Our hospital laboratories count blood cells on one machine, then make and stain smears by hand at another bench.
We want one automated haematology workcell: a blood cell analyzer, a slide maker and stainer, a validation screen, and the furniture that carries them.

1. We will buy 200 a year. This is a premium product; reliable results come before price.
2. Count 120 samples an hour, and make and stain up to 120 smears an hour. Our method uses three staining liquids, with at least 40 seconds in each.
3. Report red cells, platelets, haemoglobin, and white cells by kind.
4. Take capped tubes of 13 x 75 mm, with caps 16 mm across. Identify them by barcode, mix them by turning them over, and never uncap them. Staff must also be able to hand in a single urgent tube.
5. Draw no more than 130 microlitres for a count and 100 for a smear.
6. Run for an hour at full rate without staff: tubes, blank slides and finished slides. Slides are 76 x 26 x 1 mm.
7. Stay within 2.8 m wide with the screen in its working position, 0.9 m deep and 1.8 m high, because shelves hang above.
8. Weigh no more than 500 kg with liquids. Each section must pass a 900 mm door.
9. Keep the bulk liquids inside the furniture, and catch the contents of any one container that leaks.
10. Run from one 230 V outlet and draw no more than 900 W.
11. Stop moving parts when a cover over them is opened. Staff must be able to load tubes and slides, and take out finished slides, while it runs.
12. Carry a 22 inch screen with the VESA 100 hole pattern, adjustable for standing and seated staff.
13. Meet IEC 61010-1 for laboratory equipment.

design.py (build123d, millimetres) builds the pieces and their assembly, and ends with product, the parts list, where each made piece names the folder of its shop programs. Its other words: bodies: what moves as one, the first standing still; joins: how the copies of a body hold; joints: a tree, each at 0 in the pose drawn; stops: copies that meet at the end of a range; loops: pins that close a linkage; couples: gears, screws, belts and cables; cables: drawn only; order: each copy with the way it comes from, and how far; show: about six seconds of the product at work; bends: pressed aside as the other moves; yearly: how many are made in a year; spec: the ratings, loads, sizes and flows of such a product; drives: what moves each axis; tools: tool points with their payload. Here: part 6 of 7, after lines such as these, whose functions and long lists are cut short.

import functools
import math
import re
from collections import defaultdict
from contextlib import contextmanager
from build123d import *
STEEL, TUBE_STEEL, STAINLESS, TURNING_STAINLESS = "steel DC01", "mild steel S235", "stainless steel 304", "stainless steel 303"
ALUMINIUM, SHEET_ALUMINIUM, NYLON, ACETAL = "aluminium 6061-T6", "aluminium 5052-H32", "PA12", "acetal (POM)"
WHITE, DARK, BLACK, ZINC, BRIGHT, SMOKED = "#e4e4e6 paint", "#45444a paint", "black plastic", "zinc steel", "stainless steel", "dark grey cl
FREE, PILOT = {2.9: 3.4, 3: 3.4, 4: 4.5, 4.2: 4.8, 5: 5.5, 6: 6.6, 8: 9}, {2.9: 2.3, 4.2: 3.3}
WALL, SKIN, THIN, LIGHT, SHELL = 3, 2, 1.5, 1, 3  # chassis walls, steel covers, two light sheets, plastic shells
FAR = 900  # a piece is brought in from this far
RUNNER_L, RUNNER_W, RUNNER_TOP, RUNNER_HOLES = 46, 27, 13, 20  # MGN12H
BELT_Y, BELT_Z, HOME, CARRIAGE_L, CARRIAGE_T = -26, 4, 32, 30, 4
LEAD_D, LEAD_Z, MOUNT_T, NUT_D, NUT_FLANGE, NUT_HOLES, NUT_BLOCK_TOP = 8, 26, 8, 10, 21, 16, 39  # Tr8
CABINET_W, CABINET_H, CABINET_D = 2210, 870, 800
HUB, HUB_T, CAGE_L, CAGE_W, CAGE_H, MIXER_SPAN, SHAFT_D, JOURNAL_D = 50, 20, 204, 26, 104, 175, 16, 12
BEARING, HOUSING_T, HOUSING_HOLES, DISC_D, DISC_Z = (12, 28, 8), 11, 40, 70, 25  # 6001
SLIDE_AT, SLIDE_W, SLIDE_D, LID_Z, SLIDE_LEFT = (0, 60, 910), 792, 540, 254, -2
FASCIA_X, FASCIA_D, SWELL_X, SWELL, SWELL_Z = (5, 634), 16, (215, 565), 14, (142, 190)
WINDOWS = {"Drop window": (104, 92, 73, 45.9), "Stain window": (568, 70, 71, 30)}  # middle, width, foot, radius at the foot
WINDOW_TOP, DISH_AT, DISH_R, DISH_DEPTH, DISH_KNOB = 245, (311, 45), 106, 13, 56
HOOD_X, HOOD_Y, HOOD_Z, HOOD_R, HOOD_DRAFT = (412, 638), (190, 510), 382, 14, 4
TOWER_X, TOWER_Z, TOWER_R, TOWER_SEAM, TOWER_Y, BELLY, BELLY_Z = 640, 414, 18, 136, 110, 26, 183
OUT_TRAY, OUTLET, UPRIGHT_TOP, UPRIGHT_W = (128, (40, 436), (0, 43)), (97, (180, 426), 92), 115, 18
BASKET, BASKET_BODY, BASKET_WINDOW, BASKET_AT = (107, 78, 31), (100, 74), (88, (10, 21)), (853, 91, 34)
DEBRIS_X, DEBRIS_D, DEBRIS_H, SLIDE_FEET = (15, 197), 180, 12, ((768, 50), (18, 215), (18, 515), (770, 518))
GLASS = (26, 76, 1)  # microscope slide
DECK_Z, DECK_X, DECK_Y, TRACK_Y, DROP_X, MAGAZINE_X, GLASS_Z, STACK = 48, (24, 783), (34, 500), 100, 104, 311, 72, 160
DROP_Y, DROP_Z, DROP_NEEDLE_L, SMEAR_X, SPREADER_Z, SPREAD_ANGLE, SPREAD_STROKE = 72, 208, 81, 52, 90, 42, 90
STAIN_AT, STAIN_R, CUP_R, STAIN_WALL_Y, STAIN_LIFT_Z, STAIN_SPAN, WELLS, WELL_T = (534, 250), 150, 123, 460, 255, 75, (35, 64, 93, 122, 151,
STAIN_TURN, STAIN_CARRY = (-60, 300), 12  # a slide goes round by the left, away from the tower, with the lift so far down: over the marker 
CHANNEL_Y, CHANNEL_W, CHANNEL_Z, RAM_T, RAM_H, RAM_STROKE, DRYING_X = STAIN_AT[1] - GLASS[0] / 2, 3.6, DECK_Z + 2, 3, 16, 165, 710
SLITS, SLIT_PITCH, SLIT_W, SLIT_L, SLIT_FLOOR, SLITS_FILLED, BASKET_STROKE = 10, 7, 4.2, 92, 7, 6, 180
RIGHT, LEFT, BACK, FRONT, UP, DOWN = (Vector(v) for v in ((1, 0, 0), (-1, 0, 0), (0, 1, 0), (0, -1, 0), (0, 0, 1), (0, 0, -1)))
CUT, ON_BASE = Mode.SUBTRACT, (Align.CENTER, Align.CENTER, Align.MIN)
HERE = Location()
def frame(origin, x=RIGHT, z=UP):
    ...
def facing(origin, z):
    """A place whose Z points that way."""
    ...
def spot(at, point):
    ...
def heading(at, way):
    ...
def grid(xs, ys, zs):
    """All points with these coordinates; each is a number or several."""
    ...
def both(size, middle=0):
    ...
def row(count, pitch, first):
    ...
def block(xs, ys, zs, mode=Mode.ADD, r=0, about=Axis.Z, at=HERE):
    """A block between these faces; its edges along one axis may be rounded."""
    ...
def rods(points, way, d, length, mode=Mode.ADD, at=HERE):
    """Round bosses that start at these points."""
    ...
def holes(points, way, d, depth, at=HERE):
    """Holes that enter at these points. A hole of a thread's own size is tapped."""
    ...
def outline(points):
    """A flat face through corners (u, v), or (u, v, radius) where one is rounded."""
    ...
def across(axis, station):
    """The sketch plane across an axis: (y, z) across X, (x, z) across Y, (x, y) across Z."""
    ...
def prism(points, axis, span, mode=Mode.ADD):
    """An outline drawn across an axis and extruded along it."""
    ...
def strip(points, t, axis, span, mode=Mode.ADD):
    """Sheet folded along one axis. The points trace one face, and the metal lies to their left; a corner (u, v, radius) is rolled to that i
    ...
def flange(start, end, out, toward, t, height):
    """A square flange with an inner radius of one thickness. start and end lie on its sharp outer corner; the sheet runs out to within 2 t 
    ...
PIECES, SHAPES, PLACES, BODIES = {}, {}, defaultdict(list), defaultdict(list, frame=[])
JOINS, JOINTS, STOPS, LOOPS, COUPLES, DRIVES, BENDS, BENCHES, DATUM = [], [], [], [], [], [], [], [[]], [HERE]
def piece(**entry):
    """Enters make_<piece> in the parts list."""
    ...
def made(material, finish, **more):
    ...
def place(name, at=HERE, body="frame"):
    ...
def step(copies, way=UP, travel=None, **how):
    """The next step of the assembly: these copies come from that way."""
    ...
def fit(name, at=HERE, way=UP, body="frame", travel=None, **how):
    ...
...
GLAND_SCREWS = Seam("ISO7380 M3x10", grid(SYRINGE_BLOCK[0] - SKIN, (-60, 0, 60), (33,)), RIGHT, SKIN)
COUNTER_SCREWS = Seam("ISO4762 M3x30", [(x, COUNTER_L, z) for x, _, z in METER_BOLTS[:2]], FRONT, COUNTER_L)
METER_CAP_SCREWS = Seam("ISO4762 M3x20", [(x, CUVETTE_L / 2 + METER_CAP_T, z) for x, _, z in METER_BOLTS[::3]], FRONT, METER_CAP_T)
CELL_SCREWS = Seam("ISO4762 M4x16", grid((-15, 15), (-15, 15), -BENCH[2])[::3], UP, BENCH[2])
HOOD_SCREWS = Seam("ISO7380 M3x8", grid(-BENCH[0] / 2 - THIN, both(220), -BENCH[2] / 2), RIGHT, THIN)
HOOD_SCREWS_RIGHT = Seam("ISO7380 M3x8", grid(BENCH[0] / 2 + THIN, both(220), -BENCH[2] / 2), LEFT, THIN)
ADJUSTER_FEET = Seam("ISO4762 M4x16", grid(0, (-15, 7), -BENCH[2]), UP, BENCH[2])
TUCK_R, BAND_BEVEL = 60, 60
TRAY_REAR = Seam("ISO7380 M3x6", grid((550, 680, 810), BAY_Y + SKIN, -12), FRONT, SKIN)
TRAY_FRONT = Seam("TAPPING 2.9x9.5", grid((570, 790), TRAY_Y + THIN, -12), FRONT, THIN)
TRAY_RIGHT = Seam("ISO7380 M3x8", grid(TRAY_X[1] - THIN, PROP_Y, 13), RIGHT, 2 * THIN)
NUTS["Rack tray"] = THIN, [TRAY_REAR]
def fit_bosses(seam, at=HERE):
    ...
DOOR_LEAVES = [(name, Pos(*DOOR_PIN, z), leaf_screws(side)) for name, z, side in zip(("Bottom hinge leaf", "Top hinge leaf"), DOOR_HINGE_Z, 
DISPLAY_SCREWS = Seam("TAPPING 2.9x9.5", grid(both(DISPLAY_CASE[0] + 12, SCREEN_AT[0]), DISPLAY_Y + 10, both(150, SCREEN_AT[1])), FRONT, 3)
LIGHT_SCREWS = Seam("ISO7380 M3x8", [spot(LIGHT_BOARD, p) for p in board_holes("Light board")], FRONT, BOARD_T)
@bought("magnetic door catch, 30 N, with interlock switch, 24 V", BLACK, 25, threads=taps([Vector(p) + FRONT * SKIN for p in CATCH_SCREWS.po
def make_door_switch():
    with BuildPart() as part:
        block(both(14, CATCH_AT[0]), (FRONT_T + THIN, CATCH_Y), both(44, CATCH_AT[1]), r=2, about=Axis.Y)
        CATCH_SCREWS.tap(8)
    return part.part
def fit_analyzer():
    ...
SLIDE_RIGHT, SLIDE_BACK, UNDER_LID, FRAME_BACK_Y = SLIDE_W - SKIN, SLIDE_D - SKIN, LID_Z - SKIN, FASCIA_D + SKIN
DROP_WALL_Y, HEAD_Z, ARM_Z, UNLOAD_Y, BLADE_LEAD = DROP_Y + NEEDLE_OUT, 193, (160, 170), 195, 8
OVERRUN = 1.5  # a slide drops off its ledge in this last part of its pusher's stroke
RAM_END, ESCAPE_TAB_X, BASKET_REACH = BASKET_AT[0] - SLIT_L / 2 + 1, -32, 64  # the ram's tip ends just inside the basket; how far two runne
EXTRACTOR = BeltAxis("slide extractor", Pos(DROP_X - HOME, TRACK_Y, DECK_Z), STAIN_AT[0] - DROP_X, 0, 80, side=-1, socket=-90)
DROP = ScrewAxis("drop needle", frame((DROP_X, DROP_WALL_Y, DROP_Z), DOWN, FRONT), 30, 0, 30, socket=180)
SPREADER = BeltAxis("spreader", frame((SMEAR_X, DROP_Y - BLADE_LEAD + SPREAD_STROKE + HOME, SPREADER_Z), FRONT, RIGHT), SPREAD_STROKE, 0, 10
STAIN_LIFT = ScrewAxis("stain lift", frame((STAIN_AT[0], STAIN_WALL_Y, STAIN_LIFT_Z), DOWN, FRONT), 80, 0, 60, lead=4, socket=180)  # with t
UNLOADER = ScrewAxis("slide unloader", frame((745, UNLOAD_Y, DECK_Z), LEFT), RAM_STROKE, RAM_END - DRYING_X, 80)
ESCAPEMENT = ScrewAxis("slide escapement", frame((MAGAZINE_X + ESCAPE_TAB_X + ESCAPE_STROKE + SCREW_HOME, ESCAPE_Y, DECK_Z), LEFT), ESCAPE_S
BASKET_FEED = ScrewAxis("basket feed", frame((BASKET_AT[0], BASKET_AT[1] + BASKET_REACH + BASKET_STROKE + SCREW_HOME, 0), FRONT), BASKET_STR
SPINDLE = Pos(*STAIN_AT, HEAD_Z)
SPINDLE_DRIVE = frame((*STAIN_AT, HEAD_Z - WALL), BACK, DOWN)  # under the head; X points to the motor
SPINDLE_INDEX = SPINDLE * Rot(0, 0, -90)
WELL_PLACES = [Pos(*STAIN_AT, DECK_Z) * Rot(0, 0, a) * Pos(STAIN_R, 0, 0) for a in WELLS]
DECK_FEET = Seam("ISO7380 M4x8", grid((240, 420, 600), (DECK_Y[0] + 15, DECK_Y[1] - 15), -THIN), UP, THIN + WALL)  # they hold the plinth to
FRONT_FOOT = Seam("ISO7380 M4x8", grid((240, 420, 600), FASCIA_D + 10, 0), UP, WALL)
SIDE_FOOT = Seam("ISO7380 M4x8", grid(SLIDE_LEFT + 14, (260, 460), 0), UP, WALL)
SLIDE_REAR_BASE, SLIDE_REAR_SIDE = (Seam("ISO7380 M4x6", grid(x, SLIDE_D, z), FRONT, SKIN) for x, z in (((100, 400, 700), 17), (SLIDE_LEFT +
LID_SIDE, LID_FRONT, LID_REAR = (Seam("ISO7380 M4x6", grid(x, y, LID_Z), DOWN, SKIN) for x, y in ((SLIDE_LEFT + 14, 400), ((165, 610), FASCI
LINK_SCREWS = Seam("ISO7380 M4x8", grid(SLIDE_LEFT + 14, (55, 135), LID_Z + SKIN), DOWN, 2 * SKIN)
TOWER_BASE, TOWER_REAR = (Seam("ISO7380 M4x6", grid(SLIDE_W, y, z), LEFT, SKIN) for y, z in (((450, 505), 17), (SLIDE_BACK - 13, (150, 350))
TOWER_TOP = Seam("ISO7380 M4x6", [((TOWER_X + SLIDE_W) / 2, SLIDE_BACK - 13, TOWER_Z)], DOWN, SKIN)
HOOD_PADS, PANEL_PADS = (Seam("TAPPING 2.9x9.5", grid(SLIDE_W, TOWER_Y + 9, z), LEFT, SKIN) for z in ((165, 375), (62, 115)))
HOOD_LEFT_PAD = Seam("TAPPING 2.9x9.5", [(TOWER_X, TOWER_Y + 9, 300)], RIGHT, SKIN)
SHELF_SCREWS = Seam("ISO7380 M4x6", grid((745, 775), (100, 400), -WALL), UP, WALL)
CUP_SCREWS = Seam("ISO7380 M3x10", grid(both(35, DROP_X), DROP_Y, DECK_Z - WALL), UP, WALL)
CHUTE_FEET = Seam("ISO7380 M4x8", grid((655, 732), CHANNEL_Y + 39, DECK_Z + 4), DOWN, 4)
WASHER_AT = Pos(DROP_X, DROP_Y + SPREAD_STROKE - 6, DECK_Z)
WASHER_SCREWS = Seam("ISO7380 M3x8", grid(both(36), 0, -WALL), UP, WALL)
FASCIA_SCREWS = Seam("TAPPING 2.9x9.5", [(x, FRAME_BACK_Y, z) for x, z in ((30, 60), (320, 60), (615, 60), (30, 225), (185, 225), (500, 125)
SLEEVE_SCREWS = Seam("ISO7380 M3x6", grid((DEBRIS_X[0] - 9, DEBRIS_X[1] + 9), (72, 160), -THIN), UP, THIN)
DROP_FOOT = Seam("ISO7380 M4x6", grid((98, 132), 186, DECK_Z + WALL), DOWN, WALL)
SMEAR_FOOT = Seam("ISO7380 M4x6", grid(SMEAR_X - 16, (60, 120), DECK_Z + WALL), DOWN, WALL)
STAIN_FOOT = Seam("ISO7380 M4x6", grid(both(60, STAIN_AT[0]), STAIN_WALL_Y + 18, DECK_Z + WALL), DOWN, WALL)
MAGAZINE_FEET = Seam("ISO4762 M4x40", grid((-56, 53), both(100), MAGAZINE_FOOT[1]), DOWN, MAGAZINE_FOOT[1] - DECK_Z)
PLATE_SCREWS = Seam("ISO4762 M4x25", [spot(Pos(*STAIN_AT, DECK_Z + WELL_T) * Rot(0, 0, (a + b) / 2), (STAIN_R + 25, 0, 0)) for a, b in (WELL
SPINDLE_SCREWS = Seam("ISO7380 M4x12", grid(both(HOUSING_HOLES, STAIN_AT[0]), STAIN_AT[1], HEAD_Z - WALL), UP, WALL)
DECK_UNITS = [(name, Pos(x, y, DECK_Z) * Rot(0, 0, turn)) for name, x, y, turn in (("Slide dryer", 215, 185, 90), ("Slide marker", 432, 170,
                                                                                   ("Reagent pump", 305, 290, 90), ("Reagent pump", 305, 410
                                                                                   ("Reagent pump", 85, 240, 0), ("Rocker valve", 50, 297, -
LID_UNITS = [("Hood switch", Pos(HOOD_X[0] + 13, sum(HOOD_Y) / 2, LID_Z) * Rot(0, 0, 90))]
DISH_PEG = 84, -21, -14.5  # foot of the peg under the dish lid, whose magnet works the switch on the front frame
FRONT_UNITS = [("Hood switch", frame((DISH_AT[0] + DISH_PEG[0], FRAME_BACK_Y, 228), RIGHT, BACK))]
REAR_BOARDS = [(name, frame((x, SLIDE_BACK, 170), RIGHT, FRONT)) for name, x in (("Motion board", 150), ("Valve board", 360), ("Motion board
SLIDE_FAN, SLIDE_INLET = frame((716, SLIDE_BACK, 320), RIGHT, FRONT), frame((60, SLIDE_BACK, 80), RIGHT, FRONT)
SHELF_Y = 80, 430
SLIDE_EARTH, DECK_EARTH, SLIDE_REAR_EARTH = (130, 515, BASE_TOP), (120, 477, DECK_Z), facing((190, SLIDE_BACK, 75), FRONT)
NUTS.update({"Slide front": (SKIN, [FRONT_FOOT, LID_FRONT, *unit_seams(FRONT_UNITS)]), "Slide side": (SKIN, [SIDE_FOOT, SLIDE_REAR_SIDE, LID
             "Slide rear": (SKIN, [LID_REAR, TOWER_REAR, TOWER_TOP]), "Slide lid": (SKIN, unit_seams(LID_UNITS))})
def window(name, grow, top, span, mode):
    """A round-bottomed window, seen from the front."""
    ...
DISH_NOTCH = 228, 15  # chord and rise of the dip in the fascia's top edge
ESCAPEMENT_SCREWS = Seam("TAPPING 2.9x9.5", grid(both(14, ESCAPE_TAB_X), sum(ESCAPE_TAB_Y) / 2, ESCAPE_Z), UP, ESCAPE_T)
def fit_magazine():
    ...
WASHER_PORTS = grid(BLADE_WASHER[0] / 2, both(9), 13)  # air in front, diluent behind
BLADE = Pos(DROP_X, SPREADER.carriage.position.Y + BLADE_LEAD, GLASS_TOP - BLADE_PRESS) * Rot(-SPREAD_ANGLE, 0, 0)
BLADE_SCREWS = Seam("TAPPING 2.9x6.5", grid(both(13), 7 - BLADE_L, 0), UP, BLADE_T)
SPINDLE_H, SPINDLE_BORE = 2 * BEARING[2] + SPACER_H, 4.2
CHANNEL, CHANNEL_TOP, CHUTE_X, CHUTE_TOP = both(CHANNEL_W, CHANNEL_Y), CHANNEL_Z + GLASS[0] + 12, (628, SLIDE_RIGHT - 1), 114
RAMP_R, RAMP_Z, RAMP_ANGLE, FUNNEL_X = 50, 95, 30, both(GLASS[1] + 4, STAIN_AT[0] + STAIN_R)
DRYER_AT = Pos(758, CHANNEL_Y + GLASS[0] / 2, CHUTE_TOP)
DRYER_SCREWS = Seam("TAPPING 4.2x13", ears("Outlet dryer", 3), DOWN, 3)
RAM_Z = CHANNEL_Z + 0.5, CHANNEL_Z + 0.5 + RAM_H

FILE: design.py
RAM_ROOT = both(20, CHUTE_X[0] - 12 - UNLOADER.now)
RAM_SCREWS = Seam("TAPPING 2.9x9.5", grid(both(10, sum(RAM_ROOT) / 2), CHANNEL_Y + RAM_T / 2, sum(RAM_Z) / 2), FRONT, RAM_T)


def funnel(xs, grow, floor, mode):
    """Seen from the side, its front is upright and its back a ramp that curves down into the channel."""
    front, back, knee = CHANNEL[0] - grow, CHANNEL[1] + grow, RAMP_Z - grow * math.tan(math.radians(RAMP_ANGLE))
    lip = knee + GLASS[0] * math.tan(math.radians(RAMP_ANGLE))
    prism([(front, floor), (back, floor), (back, knee, RAMP_R - grow), (back + GLASS[0], lip), (back + GLASS[0], CHUTE_TOP), (front, CHUTE_TOP)], "X", xs, mode)


@made(NYLON, "white plastic")
def make_slide_chute():
    """The arm lets a stained slide go over the ramp, which stands it on edge in the channel. The ram takes it under the dryer, and 25 seconds later into the basket."""
    duct = both(34, DRYER_AT.position.X)
    with BuildPart() as part:
        funnel((FUNNEL_X[0] - SHELL, CHUTE_X[1]), SHELL, DECK_Z, Mode.ADD)
        block((CHUTE_X[0], FUNNEL_X[0]), both(CHANNEL_W + 2 * SHELL, CHANNEL_Y), (DECK_Z, RAM_Z[1] + SHELL))
        for x, y, z in CHUTE_FEET.points:
            block(both(16, x), (CHANNEL[1], y + 7), (DECK_Z, z), r=2)
        for xs in (FUNNEL_X, duct):
            funnel(xs, 0, CHANNEL_Z, CUT)
        block((FUNNEL_X[0], CHUTE_X[1]), CHANNEL, (CHANNEL_Z, CHANNEL_TOP), CUT)
        block(CHUTE_X, CHANNEL, (CHANNEL_Z, RAM_Z[1] + 0.5), CUT)
        block(duct, both(20, CHANNEL_Y), (CHANNEL_Z, CHANNEL_Z + 5), CUT)  # the air leaves here
        CHUTE_FEET.clear()
        DRYER_SCREWS.tap(11, DRYER_AT)
    return part.part


@made(ACETAL, "white plastic")
def make_slide_ram():
    with BuildPart() as part:
        block((RAM_ROOT[0], DRYING_X), both(RAM_T, CHANNEL_Y), RAM_Z, r=1, about=Axis.Y)
        RAM_SCREWS.clear()
    return part.part


@made(NYLON, BLACK)
def make_ram_arm():
    """Reaches from the nut block to the ram's root, low enough to pass under the stain arm."""
    x, y, top = UNLOADER.carriage.position.X, UNLOAD_Y + RUNNER_W / 2 + 1.5, DECK_Z + NUT_BLOCK_TOP
    with BuildPart() as part:
        block(both(CARRIAGE_L, x), (UNLOAD_Y - RUNNER_W / 2 - 1, y + 8), (top, top + WALL))
        block(both(CARRIAGE_L, x), (y, y + 8), (RAM_Z[0], top))
        prism([(x, y), (x, y + 8), (RAM_ROOT[1], y + 8, 4), (RAM_ROOT[1], CHANNEL_Y - RAM_T / 2), (RAM_ROOT[0], CHANNEL_Y - RAM_T / 2), (RAM_ROOT[0], y, 12)], "Z", RAM_Z)
        payload_holes(UNLOADER.carriage, NUT_BLOCK_TOP)
        RAM_SCREWS.tap(9)
    return part.part


def on_edge(tail, y, floor):
    """A slide that stands on its long edge, with the smear to the front."""
    return frame((tail + GLASS[1] / 2, y + GLASS[2] / 2, floor + GLASS[0] / 2), UP, FRONT)


def fit_unloader():
    UNLOADER.fit()
    with bench("slide ram"):
        fit("Ram arm", body=UNLOADER.name)
        fit("Slide ram", HERE, BACK, UNLOADER.name)
        RAM_SCREWS.fit(body=UNLOADER.name)
    UNLOADER.fix_payload()
    fit("Slide chute", HERE, RIGHT)
    CHUTE_FEET.fit()
    fit("Outlet dryer", DRYER_AT)
    DRYER_SCREWS.fit(DRYER_AT)
    fit("Stained slide", on_edge(DRYING_X + 0.1, CHANNEL_Y, CHANNEL_Z), RIGHT, "dried slide")
    joint("dried slide", "slide", "frame", Pos(DRYING_X, CHANNEL_Y, CHANNEL_Z), RIGHT, (0, UNLOADER.now - OVERRUN), lifts_off=True, holds_by="load", after={BASKET_FEED.name: NEXT_SLIT})


def fit_stainer():
    name, head, motor = "stain arm", STAIN_LIFT.name, SPINDLE_DRIVE * Pos(STAIN_SPAN, 0, 0)
    with bench("stainer"):
        fit("Stain wall")
        STAIN_LIFT.fit()
        with bench("stain head", FRONT):
            fit("Stain head", body=head)
            with bench("stain spindle"):
                fit("Spindle housing", SPINDLE, body=head)
                upper = SPINDLE * Pos(0, 0, SPINDLE_H - BEARING[2])
                fit_bearing(upper, DOWN, name, head)
                fit("Outer spacer", upper, DOWN, head)
                fit("Spacer ring", upper, DOWN, name)
                fit_bearing(SPINDLE, DOWN, name, head)
                fit("Stain spindle", SPINDLE, UP, name)
            SPINDLE_SCREWS.fit(body=head)
            case, shaft = step([place("Stepper", motor * Pos(0, 0, -WALL) * Rot(0, 0, 180), head), place("Stepper shaft", motor * Pos(0, 0, -WALL), name + " motor")])
            screws("ISO7380 M3x6", MOTOR_TAPS, DOWN, motor, head)
            fit("Spacer ring", SPINDLE, DOWN, name)
            fit_belt_stage(name, SPINDLE_DRIVE, STAIN_SPAN, "Pulley", 2, head, flat=0, turn=STAIN_TURN)
            fit_index(SPINDLE_INDEX, name, head)
            at = Pos(*STAIN_AT, ARM_Z[0])
            fit("Stain arm", at, DOWN, name)
            screws("ISO4026 M4x8", [(0, JOURNAL_D / 2 + 7.5, 5)], FRONT, at, name)
            fit("Suction cup", at * Pos(0, -CUP_R, 0), DOWN, name)
            fit("Swivel elbow", at * Rot(180, 0, 0), DOWN, name)
            fit("Swivel elbow", SPINDLE_INDEX * Pos(0, 0, DISC_Z + THIN), UP, name)
        STAIN_LIFT.fix_payload(via=[FRONT * 8, UP * FAR])
    STAIN_FOOT.fit()
    DRIVES.append({"joint": name, "by": [case, shaft], "rated": 1, "peak": 1.7, "speed": 120})


def fit_deck():
    with bench("slide deck"):
        fit_wall("Slide deck")
        fit_earth("slide deck", Pos(DECK_EARTH))
        with bench("rinse cup"):
            fit("Rinse cup", Pos(DROP_X, DROP_Y, DECK_Z))
            fit_barbs("cup", [(DROP_X, DROP_Y, DECK_Z)], DOWN)
        CUP_SCREWS.fit()
        with bench("blade washer", datum=WASHER_AT):
            fit("Blade washer")
            fit_barbs("jets", WASHER_PORTS, RIGHT)
            fit_barbs("trough", [(0, 0, 0)], DOWN)
        WASHER_SCREWS.fit(WASHER_AT)
        EXTRACTOR.fit()
        shuttle = EXTRACTOR.fit_payload("Shuttle", EXTRACTOR.carriage)
        slide = fit("Glass slide", Pos(DROP_X, TRACK_Y, GLASS_Z), UP, EXTRACTOR.name)
        join("rests", slide, shuttle)
        fit_units(DECK_UNITS)
        fit_magazine()
        fit_unloader()
        with bench("wells"):
            fit("Staining plate", Pos(*STAIN_AT, DECK_Z))
            fit_barbs("wells", [at.position for at in WELL_PLACES], DOWN)
        PLATE_SCREWS.fit()
        with bench("smear station"):
            fit("Smear wall")
            SPREADER.fit()
            with bench("spreader head", RIGHT):
                fit("Spreader arm", body=SPREADER.name)
                blade = fit("Spreader blade", BLADE, heading(BLADE, DOWN), SPREADER.name)
                BLADE_SCREWS.fit(BLADE, SPREADER.name)
            SPREADER.fix_payload()
            BENDS.append([blade, slide])
        SMEAR_FOOT.fit()
        with bench("drop station"):
            fit("Drop wall")
            DROP.fit()
            fit_needle(DROP, "Drop needle", DROP_NEEDLE_L)
        DROP_FOOT.fit()
        fit_stainer()
    fit("Slide plinth", HERE, DOWN)
    DECK_FEET.fit()


# ======================================================================== slide module: covers


TRIM = 0.1  # play at the trimmed edge of a formed shell


def hollow(body):
    with BuildPart() as part:
        add(body(0))
        add(body(SHELL, 1), mode=CUT)
    return part.part


def swell(x):
    """How far the fascia's upper half stands out."""
    u = min(1, max(0, (x - SWELL_X[0]) / (SWELL_X[1] - SWELL_X[0])))
    return SWELL * u * u * (3 - 2 * u)


def fascia_body(inset, over=0):
    """The fascia's outer form, or with an inset the room inside it; its rim leans in by 3 degrees."""
    back, lean, (x0, x1), r = FASCIA_D - 2 * TRIM + over, math.tan(math.radians(3)), FASCIA_X, 6 - inset
    edge = lambda y: inset + (FASCIA_D - y) * lean
    with BuildPart() as part:
        for x in row(11, 70, x0 - 35):
            y = inset - swell(x)
            with BuildSketch(across("X", x)) as section:
                with BuildLine():
                    Polyline((y, SWELL_Z[1]), (y, LID_Z - edge(y)), (back, LID_Z - edge(back)), (back, BASE_TOP + edge(back)), (inset, BASE_TOP + edge(inset)), (inset, SWELL_Z[0]))
                    Bezier((inset, SWELL_Z[0]), (inset, SWELL_Z[0] + 22), (y, SWELL_Z[1] - 14), (y, SWELL_Z[1]))
                make_face()
                fillet([v for v in section.vertices() if v.X < back - 1 and not 100 < v.Y < 200], r)
        loft()
        prism([(x0 + edge(back), back), (x1 - edge(back), back), (x1 - edge(-30), -30), (x0 + edge(-30), -30)], "Z", (0, LID_Z + 9), Mode.INTERSECT)
        ends = part.faces().sort_by(Axis.X)
        fillet([e for face in (ends[0], ends[-1]) for e in face.edges() if e.center().Y < back - 0.5], r - 1)
    return part.part


def fascia_openings():
    """The dip in front of the dish, and the two windows."""
    chord, rise = DISH_NOTCH
    radius = rise / 2 + chord ** 2 / 8 / rise
    with BuildPart() as part:
        rods([(DISH_AT[0], -30, LID_Z - rise + radius)], BACK, 2 * radius, 60)
        for name in WINDOWS:
            window(name, 0, WINDOW_TOP, (-30, FASCIA_D), Mode.ADD)
    return part.part


@made("ABS V0", WHITE)
def make_slide_fascia():
    with BuildPart() as part:
        add(hollow(fascia_body))
        add(fascia_openings(), mode=CUT)
    return part.part


def pane(name):
    with BuildPart() as part:
        window(name, 8, WINDOW_TOP + 2, (FASCIA_D - SKIN, FASCIA_D), Mode.ADD)
    return part.part


@made("acrylic", SMOKED)
def make_drop_window():
    return pane("Drop window")


@made("acrylic", SMOKED)
def make_stain_window():
    return pane("Stain window")


HOOD_WAY = (HOOD_X[0] + 22, HOOD_X[1] - 18), (HOOD_Y[0] + SHELL + 1.5, HOOD_Y[1] - SHELL - 1.5)


@made(STEEL, WHITE)
def make_slide_lid():
    """Two tabs of its opening locate the hood."""
    t, (xs, (y0, y1)) = SKIN, HOOD_WAY
    with BuildPart() as part:
        block((SLIDE_LEFT, TOWER_X - 0.5), (FASCIA_D, SLIDE_D), (UNDER_LID, LID_Z))
        holes([(*DISH_AT, LID_Z)], DOWN, 2 * DISH_R + 1, t)
        block(xs, (y0 - t, y1 + t), (UNDER_LID, LID_Z), CUT)
        for y, out in ((y0 + t, BACK), (y1 - t, FRONT)):
            flange((xs[0] + 3, y, UNDER_LID), (xs[1] - 3, y, UNDER_LID), out, UP, t, 14)
        for seam in (LID_SIDE, LID_FRONT, LID_REAR, LINK_SCREWS):
            seam.clear()
        nut_holes("Slide lid")
    return part.part


@made(STAINLESS, BRIGHT)
def make_link_cover():
    with BuildPart() as part:
        block((SLIDE_LEFT, 44), (40, 150), (LID_Z, LID_Z + SKIN), r=4)
        LINK_SCREWS.clear()
    return part.part


@made(NYLON, WHITE)
def make_dish_lid():
    """A shallow dish that lies in the lid over the magazine, and is lifted by its knob."""
    t, lip, r, knob = 2.4, 1.2, DISH_R, DISH_KNOB / 2
    sag = lambda x: DISH_DEPTH * ((x / r) ** 2 - 1)
    with BuildPart() as part:
        with BuildSketch(Plane.XZ):
            with BuildLine():
                Polyline((knob, sag(knob)), (knob - 4, sag(knob) + 5), (0, sag(knob) + 5), (0, sag(knob) + 5 - t), (knob - 5, sag(knob) + 5 - t), (knob - 1, sag(knob) - t))
                ThreePointArc((knob - 1, sag(knob) - t), (70, sag(70) - t), (r, -t))
                Polyline((r, -t), (r, 0), (r + 5, 0), (r + 5, lip), (r + 1, lip))
                ThreePointArc((r + 1, lip), (70, sag(70)), (knob, sag(knob)))
            make_face()
        revolve(axis=Axis.Z)
        block(both(3 * r), (-2 * r, -DISH_AT[1] - 1), both(60), CUT)
        rods([DISH_PEG], UP, 10, 9.1)  # ends within the dish's thickness
    return part.part


OUTLET_WAY = both(8, CHANNEL_Y), (CHANNEL_Z - 3, CHANNEL_TOP + 1)


@made(STEEL, WHITE)
def make_tower_cover():
    with BuildPart() as part:
        strip([(SLIDE_W, 2), (SLIDE_W, TOWER_Z, TOWER_R - SKIN), (TOWER_X, TOWER_Z, TOWER_R - SKIN), (TOWER_X, UNDER_LID)], SKIN, "Y", (TOWER_Y, SLIDE_D))
        block((SLIDE_RIGHT, SLIDE_W), *OUTLET_WAY, CUT, r=3, about=Axis.X)
        grommet_hole("Tower cover")
        for seam in (TOWER_BASE, TOWER_REAR, TOWER_TOP, HOOD_PADS, HOOD_LEFT_PAD, PANEL_PADS):
            seam.clear()
    return part.part


LEAN = math.tan(math.radians(3))  # draft of the tower's front shells


def tower_body(side, inset, back):
    """A form across the tower's front, from its outline seen from the right; the edges that face the front or the top are round."""
    (x0, x1), (z0, z1), lean = (TOWER_X + inset, SLIDE_W - inset), (side[1][1], side[-2][1]), lambda y: (TOWER_Y - y) * LEAN
    with BuildPart() as part:
        prism(side, "X", (TOWER_X - 9, SLIDE_W + 9))
        prism([(x0 + lean(back), back), (x1 - lean(back), back), (x1 - lean(-60), -60), (x0 + lean(-60), -60)], "Z", (z0 - 20, z1 + 20), Mode.INTERSECT)
        ends = part.faces().sort_by(Axis.X)
        fillet([e for face in (ends[0], ends[-1]) for e in face.edges() if e.center().Y < back - 1 and e.center().Z > z0 + 0.1 and (z1 > LID_Z or e.center().Z < z1 - 0.1)], TOWER_R - inset)
    return part.part


def tower_hood_body(inset, over=0):
    """over: how far it runs on past its trimmed edges."""
    back, z0, top = TOWER_Y - 2 * TRIM + over, TOWER_SEAM + 1, lambda y: TOWER_Z - inset - (TOWER_Y - y) * LEAN
    slope = (BELLY + 2) / (BELLY_Z - z0)
    foot = inset * math.hypot(1, slope) + over * slope
    return tower_body([(back, z0 - 2 * over), (foot, z0 - over), (inset - BELLY - 2, BELLY_Z + inset * 0.2, 30 - inset), (inset + 4, top(4), 24 - inset), (back, top(back))], inset, back)


def tower_panel_body(inset, over=0):
    back, z0, z1, slope = TOWER_Y - 2 * TRIM + over, BASE_TOP + 0.3 - over, TOWER_SEAM - 1 + over, 0.25
    return tower_body([(back, z0 - over), (inset + (26 - z0) * slope, z0), (inset, 26 + inset * slope / 2, TUCK_R - inset), (inset, z1), (back, z1 + over)], inset, back)


@made("ABS V0", WHITE)
def make_tower_hood():
    return hollow(tower_hood_body)


@made("ABS V0", WHITE)
def make_tower_panel():
    return hollow(tower_panel_body)


@made(NYLON, "white plastic")
def make_cover_lug():
    """Bonded inside a shell, it reaches behind the steel cover. Drawn about its screw, which points along +X"""
    seam = -9
    with BuildPart() as part:
        prism([(SKIN, 7), (SKIN, seam), (SHELL, seam), (SHELL + 20 * LEAN, seam - 20), (8, seam - 20), (12, seam), (12, 7)], "Z", both(14))
        holes([(SKIN, 0, 0)], RIGHT, PILOT[2.9], 10)
    return part.part


def fit_shell(name, *seams):
    with bench(name.lower(), FRONT):
        join("glue", fit(name), *fit_all("Cover lug", [frame(p, seam.way, UP * seam.way.X) for seam in seams for p in seam.points], BACK))


OUT_X, OUT_FLOOR, TUB_DRAFT = (SLIDE_W + 0.5, SLIDE_W + OUT_TRAY[0]), OUT_TRAY[2][0] + SHELL, 3
OUTLET_X, OUTLET_T, OUTLET_DRAFT, OUTLET_R = (OUT_X[0], SLIDE_W + OUTLET[0]), 2.4, 1, (12, 5)
BASKET_WAY = 318, BASKET_AT[2] + BASKET[2] + 4  # the basket runs under the cover up to this Y, below this Z
UPRIGHT_X, UPRIGHT_Y = OUT_X[1] - 9, (200, 262)
BASKET_SENSOR = frame((UPRIGHT_X - SKIN, CHANNEL_Y, BASKET_WAY[1] + 2), DOWN, LEFT)
SLIT_Y = row(SLITS, SLIT_PITCH, -(SLITS - 1) * SLIT_PITCH / 2)
NEXT_SLIT = BASKET_AT[1] + SLIT_Y[SLITS_FILLED] - CHANNEL_Y  # the feed that brings the first empty slit to the channel
UPRIGHT_SCREWS = Seam("ISO7380 M3x10", grid(UPRIGHT_X - 11, both(30, sum(UPRIGHT_Y) / 2 + 2), -WALL), UP, WALL + SHELL)
OUT_TRAY_SCREWS = Seam("ISO7380 M3x6", grid(both(84, sum(OUT_X) / 2), SHELF_Y[0] + 15, OUT_FLOOR), DOWN, SHELL)
OUTLET_SCREWS = Seam("ISO7380 M3x8", grid(OUTLET_X[1] + 6, (BASKET_WAY[0] + 12, OUTLET[1][1] - 16), OUT_FLOOR + OUTLET_T), DOWN, OUTLET_T + SHELL)


@made(STEEL, "black paint")
def make_tray_shelf():
    """Carries the output tray and the basket's feed from under the base"""
    with BuildPart() as part:
        block((SHELF_SCREWS.points[0][0] - 10, UPRIGHT_X), SHELF_Y, (-WALL, 0), r=8)
        for seam in (SHELF_SCREWS, UPRIGHT_SCREWS):
            seam.clear()
        for seam in (OUT_TRAY_SCREWS, OUTLET_SCREWS):
            seam.tap(WALL)
        BASKET_FEED.drill()
    return part.part


def tub(xs, ys, rim, floor, r, draft, inset, over):
    """A drawn form from its rim to its floor, or with an inset the room inside it."""
    way = math.copysign(1, floor - rim)
    grow = over * math.tan(math.radians(draft)) - inset
    with BuildPart() as part:
        with BuildSketch(across("Z", rim - way * over)):
            with Locations((sum(xs) / 2, sum(ys) / 2)):
                RectangleRounded(xs[1] - xs[0] + 2 * grow, ys[1] - ys[0] + 2 * grow, r[0] + grow)
        extrude(amount=floor - rim + way * (over - inset), taper=draft)
        fillet(part.faces().sort_by(Axis.Z)[-(way > 0)].edges(), r[1] - inset)
    return part.part


def stainer_hood_body(inset, over=0):
    return tub(HOOD_X, HOOD_Y, LID_Z + TRIM, HOOD_Z, (HOOD_R + 10, HOOD_R), HOOD_DRAFT, inset, over)


def output_tray_body(inset, over=0):
    return tub(OUT_X, OUT_TRAY[1], *OUT_TRAY[2][::-1], (12, 6), TUB_DRAFT, inset, over)


def feed_opening():
    """In the output tray's floor, for the basket's feed"""
    with BuildPart() as part:
        block((BASKET_AT[0] - 37, BASKET_AT[0] + 28), (BASKET_AT[1] + 28, BASKET_FEED.at.position.Y + 8), (-1, OUT_FLOOR + 1), r=9)
    return part.part


@made("ABS V0", WHITE)
def make_stainer_hood():
    return hollow(stainer_hood_body)


@piece(bought="MAGNET 10x3", finish=BRIGHT)
def make_hood_magnet():
    with BuildPart() as part:
        rods([(0, 0, 0)], UP, 10, 3)
    return part.part


HOOD_MAGNET = Pos(HOOD_X[0] + SHELL, sum(HOOD_Y) / 2, LID_Z + TRIM) * Rot(0, HOOD_DRAFT, 0) * facing((0, 0, 7), RIGHT)


@made("ABS V0", WHITE)
def make_output_tray():
    """The basket is filled under the cover at its back, and comes to its front to be taken out."""
    with BuildPart() as part:
        add(hollow(output_tray_body))
        add(feed_opening(), mode=CUT)
        for seam in (OUT_TRAY_SCREWS, UPRIGHT_SCREWS, OUTLET_SCREWS):
            seam.clear()
    return part.part


def outlet_body(inset):
    """The cover's outer form, or with an inset the room inside it, which is open to the tower and below."""
    (x0, x1), (y0, y1), top = OUTLET_X, *OUTLET[1:]
    with BuildPart() as part:
        extrude(across("Z", OUT_FLOOR) * outline([(x0 - inset, y0 + inset), (x1 - inset, y0 + inset), (x1 - inset, y1 - inset), (x0 - inset, y1 - inset)]), top - inset - OUT_FLOOR, taper=OUTLET_DRAFT)
        fillet(part.edges().group_by(Axis.Z)[-1].sort_by(Axis.X)[-1], OUTLET_R[0] - inset)
        ends = part.faces().sort_by(Axis.Y)
        fillet([e for face in (ends[0], ends[-1]) for e in face.edges() if e.center().X > x0 + 1 and e.center().Z > OUT_FLOOR + 1], OUTLET_R[1] - inset)
    return part.part


def outlet_notch(axis, span, ends, top):
    """An opening in the cover that is open below, with draft."""
    lean = (top - OUT_FLOOR) * math.tan(math.radians(OUTLET_DRAFT))
    prism([(ends[0] - lean, OUT_FLOOR), (ends[1] + lean, OUT_FLOOR), (ends[1], top, 2), (ends[0], top, 2)], axis, span, CUT)


@made("ABS V0", WHITE)
def make_outlet_cover():
    """A canopy over the place where the basket is filled, and behind it a box over the feed's motor."""
    way_y, way_z = BASKET_WAY
    with BuildPart() as part:
        add(outlet_body(0))
        for x, y, z in OUTLET_SCREWS.points:
            block(both(14, x - 2), both(12, y), (OUT_FLOOR, z), r=1.5)
        add(outlet_body(OUTLET_T), mode=CUT)
        outlet_notch("X", OUT_X, (0, way_y), way_z)
        outlet_notch("X", OUT_X, both(6, CHANNEL_Y + 20), way_z + 8)  # for the slit sensor's lead
        outlet_notch("Y", (way_y, SLIDE_D), both(20, SLIDE_W), OUT_TRAY[2][1] + 1)  # over the tray's rim
        OUTLET_SCREWS.clear()
    return part.part

@made(NYLON, BLACK)
def make_slide_basket():
    """Ten slides stand on edge in it. Each is pushed in from the left, over a sill."""
    (length, width, height), sill = BASKET, CHANNEL_Z - 1 - BASKET_AT[2]
    with BuildPart() as part:
        block(*map(both, BASKET_BODY), (0, height), r=2)
        block(both(length), both(width), (height - 5, height), r=2)
        for y in SLIT_Y:
            mouth, slit = both(SLIT_PITCH - 1, y), both(SLIT_W, y)
            block(both(SLIT_L), slit, (SLIT_FLOOR, height), CUT)
            prism([(-length / 2, mouth[0]), (-SLIT_L / 2 - 1, slit[0]), (0, slit[0]), (0, slit[1]), (-SLIT_L / 2 - 1, slit[1]), (-length / 2, mouth[1])], "Z", (sill, height), CUT)
        inside = both(2 * SLIT_Y[-1] + SLIT_W)
        block(both(44), inside, (BASKET_WINDOW[1][1], height), CUT)  # for the fingers
        for ys in ((-width, inside[0]), (inside[1], width)):
            block(both(BASKET_WINDOW[0]), ys, BASKET_WINDOW[1], CUT)
    return part.part


@made(NYLON, BLACK)
def make_basket_carrier():
    """Drawn about the basket, which sits in its rim; it runs just above the lead screw"""
    (length, width), top = BASKET_BODY, NUT_BLOCK_TOP - BASKET_AT[2]
    with BuildPart() as part:
        block(both(length + 5), both(width + 5), (-WALL, 6), r=4)
        block(both(CARRIAGE_L), (width / 2, width / 2 + 7), (-WALL, top + WALL))
        block(both(CARRIAGE_L), (width / 2, BASKET_REACH + CARRIAGE_L / 2), (top, top + WALL))
        block(both(length + 0.6), both(width + 0.6), (0, top + WALL), CUT, r=2)
        block(both(length - 24), both(width - 24), (-WALL, 0), CUT, r=8)
        payload_holes(Pos(0, BASKET_REACH, 0), top)
    return part.part


@made(STAINLESS, BRIGHT)
def make_tray_upright():
    """Carries the sensor that looks down on the basket and finds each slit; its front shields the sensor and its lead."""
    t, x, (y0, y1), z = SKIN, UPRIGHT_X, UPRIGHT_Y, BASKET_WAY[1] - 2
    with BuildPart() as part:
        block((x - t, x), (y0 + 2 * t, y1), (OUT_FLOOR + 2 * t, UPRIGHT_TOP))
        flange((x, y0 + 2 * t, OUT_FLOOR), (x, y1, OUT_FLOOR), DOWN, LEFT, t, UPRIGHT_W)
        flange((x, y0, z), (x, y0, UPRIGHT_TOP), FRONT, LEFT, t, UPRIGHT_W)
        block((x - t, x), (y0, y0 + 3 * t), (z - t, z), CUT)  # bend relief
        UPRIGHT_SCREWS.tap(t)
        holes([(-12, 0, 0)], DOWN, 3, t, BASKET_SENSOR)
    return part.part


def fit_output_tray():
    name, at = BASKET_FEED.name, Pos(BASKET_AT)
    with bench("output tray", RIGHT):
        fit("Tray shelf")
        fit("Output tray")
        OUT_TRAY_SCREWS.fit()
        BASKET_FEED.fit()
        BASKET_FEED.fit_payload("Basket carrier", at)
        with bench("basket sensor"):
            fit("Tray upright")
            SENSORS["slit"] = fit("Home sensor", BASKET_SENSOR, LEFT)
            screws("ISO4762 M3x6", [(-12, 0, 3)], DOWN, BASKET_SENSOR)
        UPRIGHT_SCREWS.fit()
        fit("Outlet cover")
        OUTLET_SCREWS.fit()
    SHELF_SCREWS.fit()
    basket = fit("Slide basket", at, UP, name)
    join("rests", basket, "Basket carrier-1")
    for slide in fit_all("Stained slide", [on_edge(BASKET_AT[0] - GLASS[1] / 2, BASKET_AT[1] + y, BASKET_AT[2] + SLIT_FLOOR) for y in SLIT_Y[:SLITS_FILLED]], UP, name):
        join("rests", slide, basket)


DEBRIS_Y = 10, 10 + DEBRIS_D


@made(STEEL, WHITE)
def make_debris_tray():
    with BuildPart() as part:
        pan(DEBRIS_X, DEBRIS_Y, 1, DEBRIS_H - 0.5, -DEBRIS_H)
    return part.part


@made(STEEL, DARK)
def make_debris_sleeve():
    t, (x0, x1), y1 = THIN, both(DEBRIS_X[1] - DEBRIS_X[0] + 0.6, sum(DEBRIS_X) / 2), DEBRIS_Y[1]
    with BuildPart() as part:
        strip([(x1 + 15, 0), (x1, 0), (x1, -DEBRIS_H), (x0, -DEBRIS_H), (x0, 0), (x0 - 15, 0)], t, "Y", (36, y1 - t - 6))
        block((60, 150), (y1 - t - 6, y1 - t), (-DEBRIS_H - t, -DEBRIS_H))
        flange((60, y1 + t, -DEBRIS_H - t), (150, y1 + t, -DEBRIS_H - t), BACK, UP, t, 11)
        SLEEVE_SCREWS.clear()
    return part.part


def fit_slide_module():
    with bench("slide module", [UP * 5, RIGHT * 30, UP * FAR], datum=Pos(SLIDE_AT)):
        fit("Slide base")
        fit_earth("slide base", Pos(SLIDE_EARTH))
        sleeve = fit("Debris sleeve", HERE, DOWN)
        SLEEVE_SCREWS.fit()
        tray = fit("Debris tray", HERE, FRONT, "debris tray")
        joint("debris tray", "slide", "frame", Pos(DEBRIS_X[0], DEBRIS_Y[0], -DEBRIS_H), FRONT, (0, DEBRIS_D), comes_out=True)
        STOPS.append({"joint": "debris tray", "at": 0, "between": [tray, sleeve]})
        fit_deck()
        fit_feet(SLIDE_FEET, SLIDE_AT[2] - CABINET_H, "Worktop-2")
        with bench("slide side", LEFT):
            fit_grommet(fit_sheet("Slide side"))
        SIDE_FOOT.fit()
        with bench("slide front", FRONT):
            join("glue", fit_sheet("Slide front"), *(fit(name, HERE, FRONT) for name in WINDOWS))
            with bench("slide fascia", FRONT):
                join("glue", fit("Slide fascia"), *fit_bosses(FASCIA_SCREWS))
            FASCIA_SCREWS.fit()
            fit_units(FRONT_UNITS, size="ISO7380 M4x8")
        FRONT_FOOT.fit()
        with bench("slide rear", BACK):
            rear = fit_wall("Slide rear")
            fit_earth("slide rear", SLIDE_REAR_EARTH, rear)
            fit_boards(REAR_BOARDS, rear)
            fit_services(SLIDE_FAN, SLIDE_INLET)
        with bench("slide lid"):
            lid = fit_sheet("Slide lid")
            fit_units(LID_UNITS, size="ISO7380 M4x8")
        fit("Link cover")
        with bench("tower"):
            fit_grommet(fit("Tower cover"))
            fit_shell("Tower hood", HOOD_PADS, HOOD_LEFT_PAD)
            fit_shell("Tower panel", PANEL_PADS)
            for seam in (HOOD_PADS, HOOD_LEFT_PAD, PANEL_PADS):
                seam.fit()
        for seam in (SLIDE_REAR_BASE, SLIDE_REAR_SIDE, LID_SIDE, LID_FRONT, LID_REAR, LINK_SCREWS, TOWER_BASE, TOWER_REAR, TOWER_TOP):
            seam.fit()
        fit_output_tray()
        with bench("stainer hood"):
            hood = fit("Stainer hood")
            join("glue", hood, fit("Hood magnet", HOOD_MAGNET, heading(HOOD_MAGNET, UP), travel=20))
        join("rests", hood, lid)
        with bench("magazine lid", datum=Pos(*DISH_AT, LID_Z)):
            dish = fit("Dish lid")
            join("glue", dish, fit("Hood magnet", Pos(DISH_PEG[0], DISH_PEG[1], DISH_PEG[2] - 3), DOWN, travel=20))
        join("rests", dish, lid)


# ======================================================================== the workcell

fit_cabinet()
fit_analyzer()
fit_slide_module()
fit_monitor()
close_cabinet()

# ======================================================================== cables and tubing

MOTOR_LEAD, SIGNAL, PAIR, POWER, MAINS, EARTH = (4, "black rubber"), (3, "grey plastic"), (2.5, "blue plastic"), (4.5, "red plastic"), (6, "black rubber"), (2.5, "#9cc02a plastic")
TUBING, HOSE, DRAIN_HOSE = (2.5, "#e8e0c8 plastic"), (5, "#e8e0c8 plastic"), (12, "#e8e0c8 plastic")
CAPILLARY, WIRE = (1.6, "#a83232 plastic"), (1.3, "grey plastic")  # whole blood runs only in PTFE capillary of 0.5 bore, which holds 0.2 microlitres a millimetre
TWO_CORE = 4, "dark grey plastic"  # sheathed, 2 x 0.5 mm2: feed and return of a pump, heater, fan, valve or switch
TWIN = (1.3, "red plastic", 0.48), (1.3, "blue plastic", -0.48)  # the two wires of a pair
BEND, CABLES = 3.1, []  # radius of a bend, in diameters
BODY_OF = {copy: body for body in BODIES for copy in BODIES[body]}

# The looms run square along the walls. Each word takes a lead on to that coordinate
ROUTES = {
    "mains switch in": "Y415 Z1254",
    "computer supply": "X-180 Z1135 Y420 Z1165 X-210",
    "analyzer mains": "X-71 Y649.5",
    "analyzer base earth": "Y665 X-32 Z920 Y650",
    "analyzer rear earth": "Y670 X-95 Y710 Z1082 X-77",
    "analyzer cover earth": "Y655 Z1262 X-25 Y485",
    "analyzer 24 V": "Z982 Y531",
    "analyzer drive supply": "X-175 Y686.5 Z1042",
    "analyzer fan": "X-127 Y710",
    "Motion board-1 supply": "X-175 Z1284 X-210 Y411",
    "Motion board-2 supply": "X-170 Z1444 Y411",
    "Valve board-1 supply": "X-160 Y720 Z1202 X-210 Y686",
    "Valve board-2 supply": "X-155 Y720 Z1382 X-210 Y686",
    "rack feed motor": "X-210 Z1313 Y430",
    "rack feed home": "X-15 Z1285 X-125 Y375 X-215 Z1211 Y430",
    "rack output motor": "X-180 Y370 Z1313 Y458",
    "rack output home": "X-40 Y370 X-170 Z1211 Y458",
    "rack lift motor": "X-490 Y350 Z1000 X-290 Z1060 Y450 Z975 X-170 Y486 Z1313",
    "rack lift home": "Y120 X-500 Y355 Z1225 X-115 Z1285 Y380 X-215 Z1230 Y486 Z1211",
    "rack transfer motor": "Y525 Z1365 Y700 Z1395 X-550 Z1135 Y605 X-185 Z1313 Y514",
    "rack transfer home": "Y605 X-470 Z1150 X-215 Y514 Z1211",
    "needle traverse motor": "Z1485 Y725 Z1560 X-200 Y542 Z1313",
    "needle traverse home": "Y725 Z1550 X-190 Z1211 Y542",
    "needle piercing motor": "X-503Z1599 X-210 Y570 Z1313",
    "needle piercing home": "X-510Z1599 X-385 Y395 X-195 Y570 Z1211",
    "sample syringes motor": "X-640 Z965 Y525 X-245 Y460 X-175 Z1473 Y430",
    "sample syringes home": "Y310 Z915 Y520 Z965 X-550 Y385 Z915 X-225 Z1371 X-190 Y430",
    "reagent syringes motor": "X-635 Z975 Y525 X-255 Y458 Z1515 X-210 Z1473",
    "reagent syringes home": "Y520 Z970 X-550 Y370 Z915 X-185 Z1371 Y458",
    "sheath syringes motor": "X-635 Y525 Z960 X-245 Y460 X-165 Z1473 Y486",
    "sheath syringes home": "Y680 X-255 Z1140 Y610 X-205 Z1371 Y486",
    "mixer motor": "Z980 Y465 X-175 Y514 Z1473",
    "mixer home": "Y665 Z1550 X-215 Z1440 Y514 Z1371",
    "manual holder motor": "Y385 X-545 Y600 X-240 Z1545 Y542 X-210 Z1473",
    "stop switch": "X-160 Z1042 Y675.5",
    "door switch": "Y355 Z1365 X-285 Y470 X-245 Z990 Y664.5 Z975 X-180 Z1042",
    "bus 1": "Z1242 X-190 Y411",
    "bus 2": "X-203 Y450 Z1402 Y411",
    "bus 3": "X-205 Y720 X-150 Z1020 Y740 X0 Y615 Z990 X290 Y575 Z1035 X61 Z1060",
    "valve link 1": "X-215 Z1255 Y686 Z1234",
    "valve link 2": "X-215 Y686 Z1414",
    "valve link 3": "Y575 X342 Z1054",
    "valve loom 1": "X-635 Y685 Z1400 X-250 Z1150 Y630 X-210 Y665 Z1210 Y635",
    "valve loom 2": "X-635 Z1410 Y680 X-245 Z1145 Y630 X-205 Y665 Z1238 Y635",
    "valve loom 3": "X-630 Y685 X-255 Z1145 Y605 X-210 Z1266 Y635",
    "valve loom 4": "X-640 Y725 Z1565 X-185 Z1294 Y635",
    "valve loom 5": "X-645 Z1415 Y695 X-245 Z1550 X-200 Z1390 Y635",
    "valve loom 6": "X-625 Z1415 Y685 X-245 Z1565 X-205 Z1418 Y635",
    "valve loom 7": "X-625 Y690 Z1415 X-250 Z1555 Y635 X-210 Z1446",
    "valve loom 8": "X-625 Z1405 Y680 X-255 Y635 Z1565 X-205 Z1474",
    "chamber heater": "X-835 Y685 Z995 X-250 Z1140 Y620 X-210 Y686 Z1272",
    "sampling valve drive": "Y480 X-610 Z970 Y530 X-250 Y625 Z1140 X-205 Z1300 Y686",
    "status light": "Y705 Z1405 X-245 Z1545 X-215 Z1452 Y686",
    "waste pump": "Z985 Y686 X-240 Z1555 X-210 Z1480",
    "signal 3": "Y475 X-780 Z1080 X-757 Y638",
    "signal 4": "Y465 Z1515 X-765 Z1090 Y638 X-744",
    "signal 5": "X-610 Y460 Z1515 X-765 Z1100 X-731 Y638",
    "amplifier": "Z1078 X-675 Z960 Y515 X-255 Y456 X-175 Z1165 X-210",
    "laser": "X-790 Y455 Z1408 Y698 X-260 Z1140 Y615 X-180 Y474 Z1165 X-210",
    "barcode reader": "X-125 Z1305 Y492 Z1160 X-210",
    "usb": "Y320 Z960 X-30 Y375 X-230 Z1160 Y510 X-210",
    "power button": "Y100 X-20 Y320 Z965 X-40 Y375 X-185 Z1155 Y528 X-210",
    "touchscreen": "Y115 X-580 Y95 X-555 Z1265 Y605 Z1140 X-185 Y546 Z1160 X-210",
    "network": "X870 Z250 Y285 Z285 Y755 X600 Z785 X545 Y775 Z885 Y740 X10 Z1025 X-145 Y600 X-210 Z1160 Y564",
    "needle": "X-315Z1398 Y372",
    "count blood": "Z1385 Y382Z1370 Z1140 X-520Z1062 Y398 X-572 Y365 X-625 X-710Y290Z1149.5",
    "smear blood": "X15Y345 X-16 Z1345 X-297Z1372 Y372",
    "aspiration": "X-720 Z1285 X-573 Y222.5",
    "rinse in": "Y365 Z1570 X-570 Y110 Z1280 X-590 Y243.5 X-573",
    "first dilution": "Y250 X-620 Z1280 X-573 Y264.5",
    "second dilution": "Y255 X-620 Z1280 Y285.5 X-573",
    "sweep": "X-620 Y306.5 Z1280 X-573",
    "smear flush": "Y255 X-630 Z1280 Y327.5 X-573",
    "chase 1": "Z1210 Y395 Z1285 Y531.5",
    "chase 2": "Z1215 Y390 Z1295 Y552.5",
    "reagent line": "Y400 X-615 Z1149.5 Y320 X-757",
    "injection": "Z1383",
    "outer sheath": "Z1360 Y583.5 X-573",
    "inner sheath": "Z1360 Y604.5 X-573",
    "emptying": "Y325 Z1360 Y303.5",
    "rinse out": "Y355 Z1555 X-590 Y115 Z1355 Y282.5 X-573",
    "waste line": "Y120 Z1200 Y360 Z970 Y374 X-634",
    "air": "Z290 X870 Y755 X605 Z795 X550 Y780 Z875 Y735 X-630 Z975 Y720 X-573 Z1200 Y573.5",
    "counting head in": "X-765 Z1355 Y476.5 X-573",
    "counting head flush": "Z1425 Y476.5",
    "counting head out": "Z1350 X-615 Y219.5 X-573",
    "photometer in": "X-630 Z1360 Y497.5 X-573",
    "photometer flush": "Z1430 Y497.5",
    "photometer out": "Z1345 Y240.5 X-573",
    "flow cell in": "Z1340 Y518.5 X-573",
    "flow cell flush": "Z1435 Y518.5",
    "flow cell out": "Z1530 Y445 X-775 Z1340 Y261.5 X-573",
    "chamber 1 fill": "Y394 X-825 Z1106",
    "chamber 1 drain": "Z1020 Y235 Z1355 Y371.5 X-573",
    "chamber 2 fill": "X-825 Z1090 Y422 Z1106",
    "chamber 2 drain": "Z1025 X-735 Y235 Z1340 X-573 Y392.5",
    "chamber 3 fill": "Y450 X-825 Z1106",
    "chamber 3 drain": "Z1025 X-685 Y240 Z1335 Y413.5 X-573",
    "chamber 4 fill": "X-865 Y478 Z1106",
    "chamber 4 drain": "Z1025 Y660 Z1335 Y434.5 X-610 Z1360 X-573",
    "chamber 5 fill": "X-865 Y506 Z1106",
    "chamber 5 drain": "Z1020 Y660 X-620 Z1335 Y455.5 Z1360 X-573",
    "syringe 1": "Z1215 Y240 X-615 Y222.5 X-573",
    "syringe 2": "Z1215 X-573",
    "syringe 3": "Z1215 X-573",
    "syringe 4": "Z1215 X-573",
    "syringe 5": "Z1215 X-573",
    "syringe 6": "Z1215 X-573",
    "syringe 7": "Z1215 X-573 Y447.5",
    "syringe 8": "Z1210 X-573 Z1195 Y468.5",
    "syringe 9": "Z1215 X-615 Y489.5 X-573",
    "syringe 10": "Z1225 Y510.5 Z1200 X-573",
    "syringe 11": "Z1215 X-573 Z1195 Y531.5",
    "syringe 12": "Z1215 X-615 Y565 X-573 Y552.5",
    "syringe 13": "Z1225 Y595 Z1265 Y562.5 X-573",
    "syringe 14": "Z1220 Y600 X-573 Z1295 Y583.5",
    "syringe 15": "Z1215 X-573 Y620 Z1295 Y604.5",
    "syringe 16": "Z1210 X-573 Y640 Z1295 Y625.5",
    "syringe 17": "Z1220 Y660 X-573 Z1295 Y646.5",
    "syringe 18": "Z1215 X-573 Y680 Z1295 Y667.5",
    "reagent 1": "Z1285 Y447.5 X-573",
    "reagent 2": "Z1280 Y450 X-573 Y468.5",
    "reagent 3": "Z1290 Y489.5 X-573",
    "reagent 4": "Z1265 X-600 Y510.5 Z1280 X-573",
    "diluent 1": "Z415 X-645 Z375 Y755 Z785 X-570 Y795 Z880 X-635 Y740 Z980 Y375 X-573 Z1205 Y165 Z1238",
    "diluent 2": "Z415 Y760 Z790 X-565 Y790 Z885 X-640 Y740 Z970 Y595 X-670 Z1080 X-615 Z1270 Y505 Z1318 X-573",
    "waste": "Z420 X-645 Z370 Y760 Z790 X-575 Y790 Z875 Y740 X-627 Z980 Y388",
    "bottle drain": "Z800 X-822Y400Z730",
    "slide mains": "Y525 X10 Z1045 Y455 Z1005 Y496 X52.5",
    "slide base earth": "Y540 X140 Y575",
    "slide deck earth": "Y537 X130",
    "slide rear earth": "Y525 X175 Y580 X200",
    "slide 24 V": "Z1015 X186 Z1045 Y537",
    "slide drive supply": "Z1020 Y475 X370 Y508.5",
    "slide fan": "Z1150 Y580 X716",
    "Motion board-3 supply": "Z1155 X61 Y570 Z1102",
    "Valve board-3 supply": "Z1054 X310",
    "stop link": "X-160 Z1011 Y735 X5 Z985 Y615 X305 Y541.5 Z1015 X370",
    "hood switch": "X440 Y530.5 Z1150 X370",
    "lid switch": "Z1125 X440 Y519.5 X370",
    "slide extractor motor": "Y550 X20 Z1131 X80",
    "slide extractor home": "X55 Y280 Z1029 X80",
    "drop needle motor": "Y505 X135 Z1105 Y575 X108 Z1131",
    "drop needle home": "X150 Y575 X108 Z1029",
    "spreader motor": "Y545 Z1131 X136",
    "spreader home": "Y400 X136 Z1029",
    "stain lift motor": "Y535 Z1155 X164 Y575 Z1131",
    "stain lift home": "X590 Y570 X164 Z1029",
    "slide unloader motor": "Z1131 X192",
    "slide unloader home": "Y220 Z1060 Y565 X192 Z1029",
    "stain arm motor": "Z1155 Y575 X220 Z1131",
    "stain arm home": "Z1155 X220 Z1029",
    "stain valves": "Z1025 Y555 X402 Z1105",
    "dryer": "X259 Z1054 Y555 X377.5",
    "marker": "Y266 X333 Z1054 Y560 X408",
    "pump 1": "Z1075 X338 Z1105",
    "pump 2": "Z1055 X354 Z1105",
    "pump 3": "Z1075 X366 Z1105",
    "pump 4": "Z1070 Y570 X382 Z1105",
    "stain 1": "Z370 X315 Y755 X465 Z790 Y785 Z975 Y610 X305 Y520 Z1060 Y364",
    "stain 2": "Z365 Y760 X460 Z785 Y790 Z970 Y610 X305 Y515 Z1030 Y484",
    "stain 3": "Z785 Y775 Z990 X300 Y525 Z1030 X144 Y345",
    "well 1 fill": "Z1150 X780 Z966 Y402.5",
    "well 1": "Z920 X700 Y515 Z966 Y415 X720 Y402.5",
    "well 2 fill": "Z1140 Y423.5 X780 Z966",
    "well 2": "Z920 X690 Y530 Z966 X705 Y423.5",
    "well 3 fill": "Z1035 Y565 X785 Z966 Y444.5",
    "well 3": "Z920 X685 Y510 Z980 Y444.5 X720 Z966",
    "well 4 fill": "Z1040 X320 Y555 Z1015 X780 Y465.5 Z966",
    "well 4": "Z920 X695 Y515 Z980 Y465.5 X720 Z966",
    "well 5 fill": "Z1135 X785 Y486.5 Z966",
    "well 5": "Z920 Y510 X680 Z985 Y486.5 X720 Z966",
    "well 6 fill": "Z1025 Y565 Z966 X780 Y507.5",
    "well 6": "Z925 X400 Y507.5 X690 Z990 X720 Z966",
    "suction": "Z1155 X650 Y381.5 X720 Z966",
    "rinse cup": "Z920 Y515 X680 Z966 Y545 X720 Y528.5",
    "drain line": "Y560 X230 Z1025 Y364",
    "stain waste": "Z405 Y280 X-690 Z375 X-640 Y750 Z790 X-570 Y785 Z880 Y735 X0 Z985 Y610 X295 Y515 X265 Y378 Z1030 X237",
    "bus 4": "Y570 X461",
    "blood valve": "Y450 Z1505 X-205 Z1426 Y635",
    "electrode 1": "Y585 X-783 Y638",
    "electrode 2": "Y490 X-781 Z1085 Y638",
    "photodiode 1": "Y485 X-772 Z1085 Y638",
    "photodiode 2": "Y485 Z1085 X-770 Y638",
    "photometer lamp 1": "Y400 Z1061.6 X-772 Z1070 Y638",
    "photometer lamp 2": "Y400 X-768 Z1090 Y638",
    "drying air": "Y440 Z296 X870 Y750 X610 Z790 X535 Y780 Z875 Y745 X-647 Z975 Y290 Z1140.5",
    "counting head drain": "Z1360 Y198.5 X-573",
    "slide escapement motor": "Z1024 X340 Y570 X480 Z1131",
    "slide escapement home": "Y195 X375 Y215 Z1029 X340 Y575 X480",
    "basket feed motor": "Z987.5 Y440 X770 Y575 X508 Z1131",
    "outlet dryer": "Y560 X382.5",
    "air valve": "Z1105 Y505 X310",
    "trough valve": "Z1075 Y565 X318 Z1105",
    "wash pump": "Z1105 X326",
    "wash supply": "Z425 Y750 Z783 X-555 Y785 Z890 Y750 X15 Z975 Y620 X292 Y545 Z1040 Y300 X99",
    "wash jets": "Z1025 Y220.5 X150 Z971",
    "blade air": "X935 Z302 X870 Y745 X615 Z795 X480 Y780 Z980 Y620 X312 Y550 Z1020 X75 Y348 Z967",
    "air jets": "X90 Z1025 Y211.5 X150 Z971",
    "basket feed home": "X817 Z984 Y437.5 X770 Z1029 Y575 X508",
    "slit sensor": "Z1004 Y317 Z984 X860 Y442.5 X770 Z1005 Y575 X536 Z1029",
    "trough": "Z940 X15 Y565 X630 Z967",
    "trough drain": "Y565 Z985 X725 Y355 Z966 X741",
    "Motion board-4 supply": "Z1102 X461",
    "analyzer cord": "Y740 X5 Z880 X550 Y795 Z780 Y755 X590 Z170 Y715 X731",
    "slide cord": "Y605 Z1015 X470 Y790 Z780 Y760 Z685 X585 Z155 X776 Y715",
    "monitor cord": "Z875 Y775 X565 Z715 Y720 Z675 Y760 Z130 X821 Y715",
    "computer cord": "X865 Y760 Z130 Y715",
    "compressor cord": "Y715 X870 Z180 X911",
    "cabinet earth": "Y680 Z75 X996 Y550 Z90 Y535",
    "video": "Z875 Y740 X555 Y780 Z790 Y720 X595 Y760 Z280 X865 Y280 Z230 Y240 Z272",
    "pressure": "Z260 Y545 Z180 X781 Y475",
}


def port(copy, point, way):
    """Where a lead leaves a piece: its terminal and a point just before it, each with its body."""
    name, _, number = copy.rpartition("-")
    return [(BODY_OF[copy], spot(PLACES[name][int(number) - 1], Vector(point) + way * out)) for out in (0, 4)]
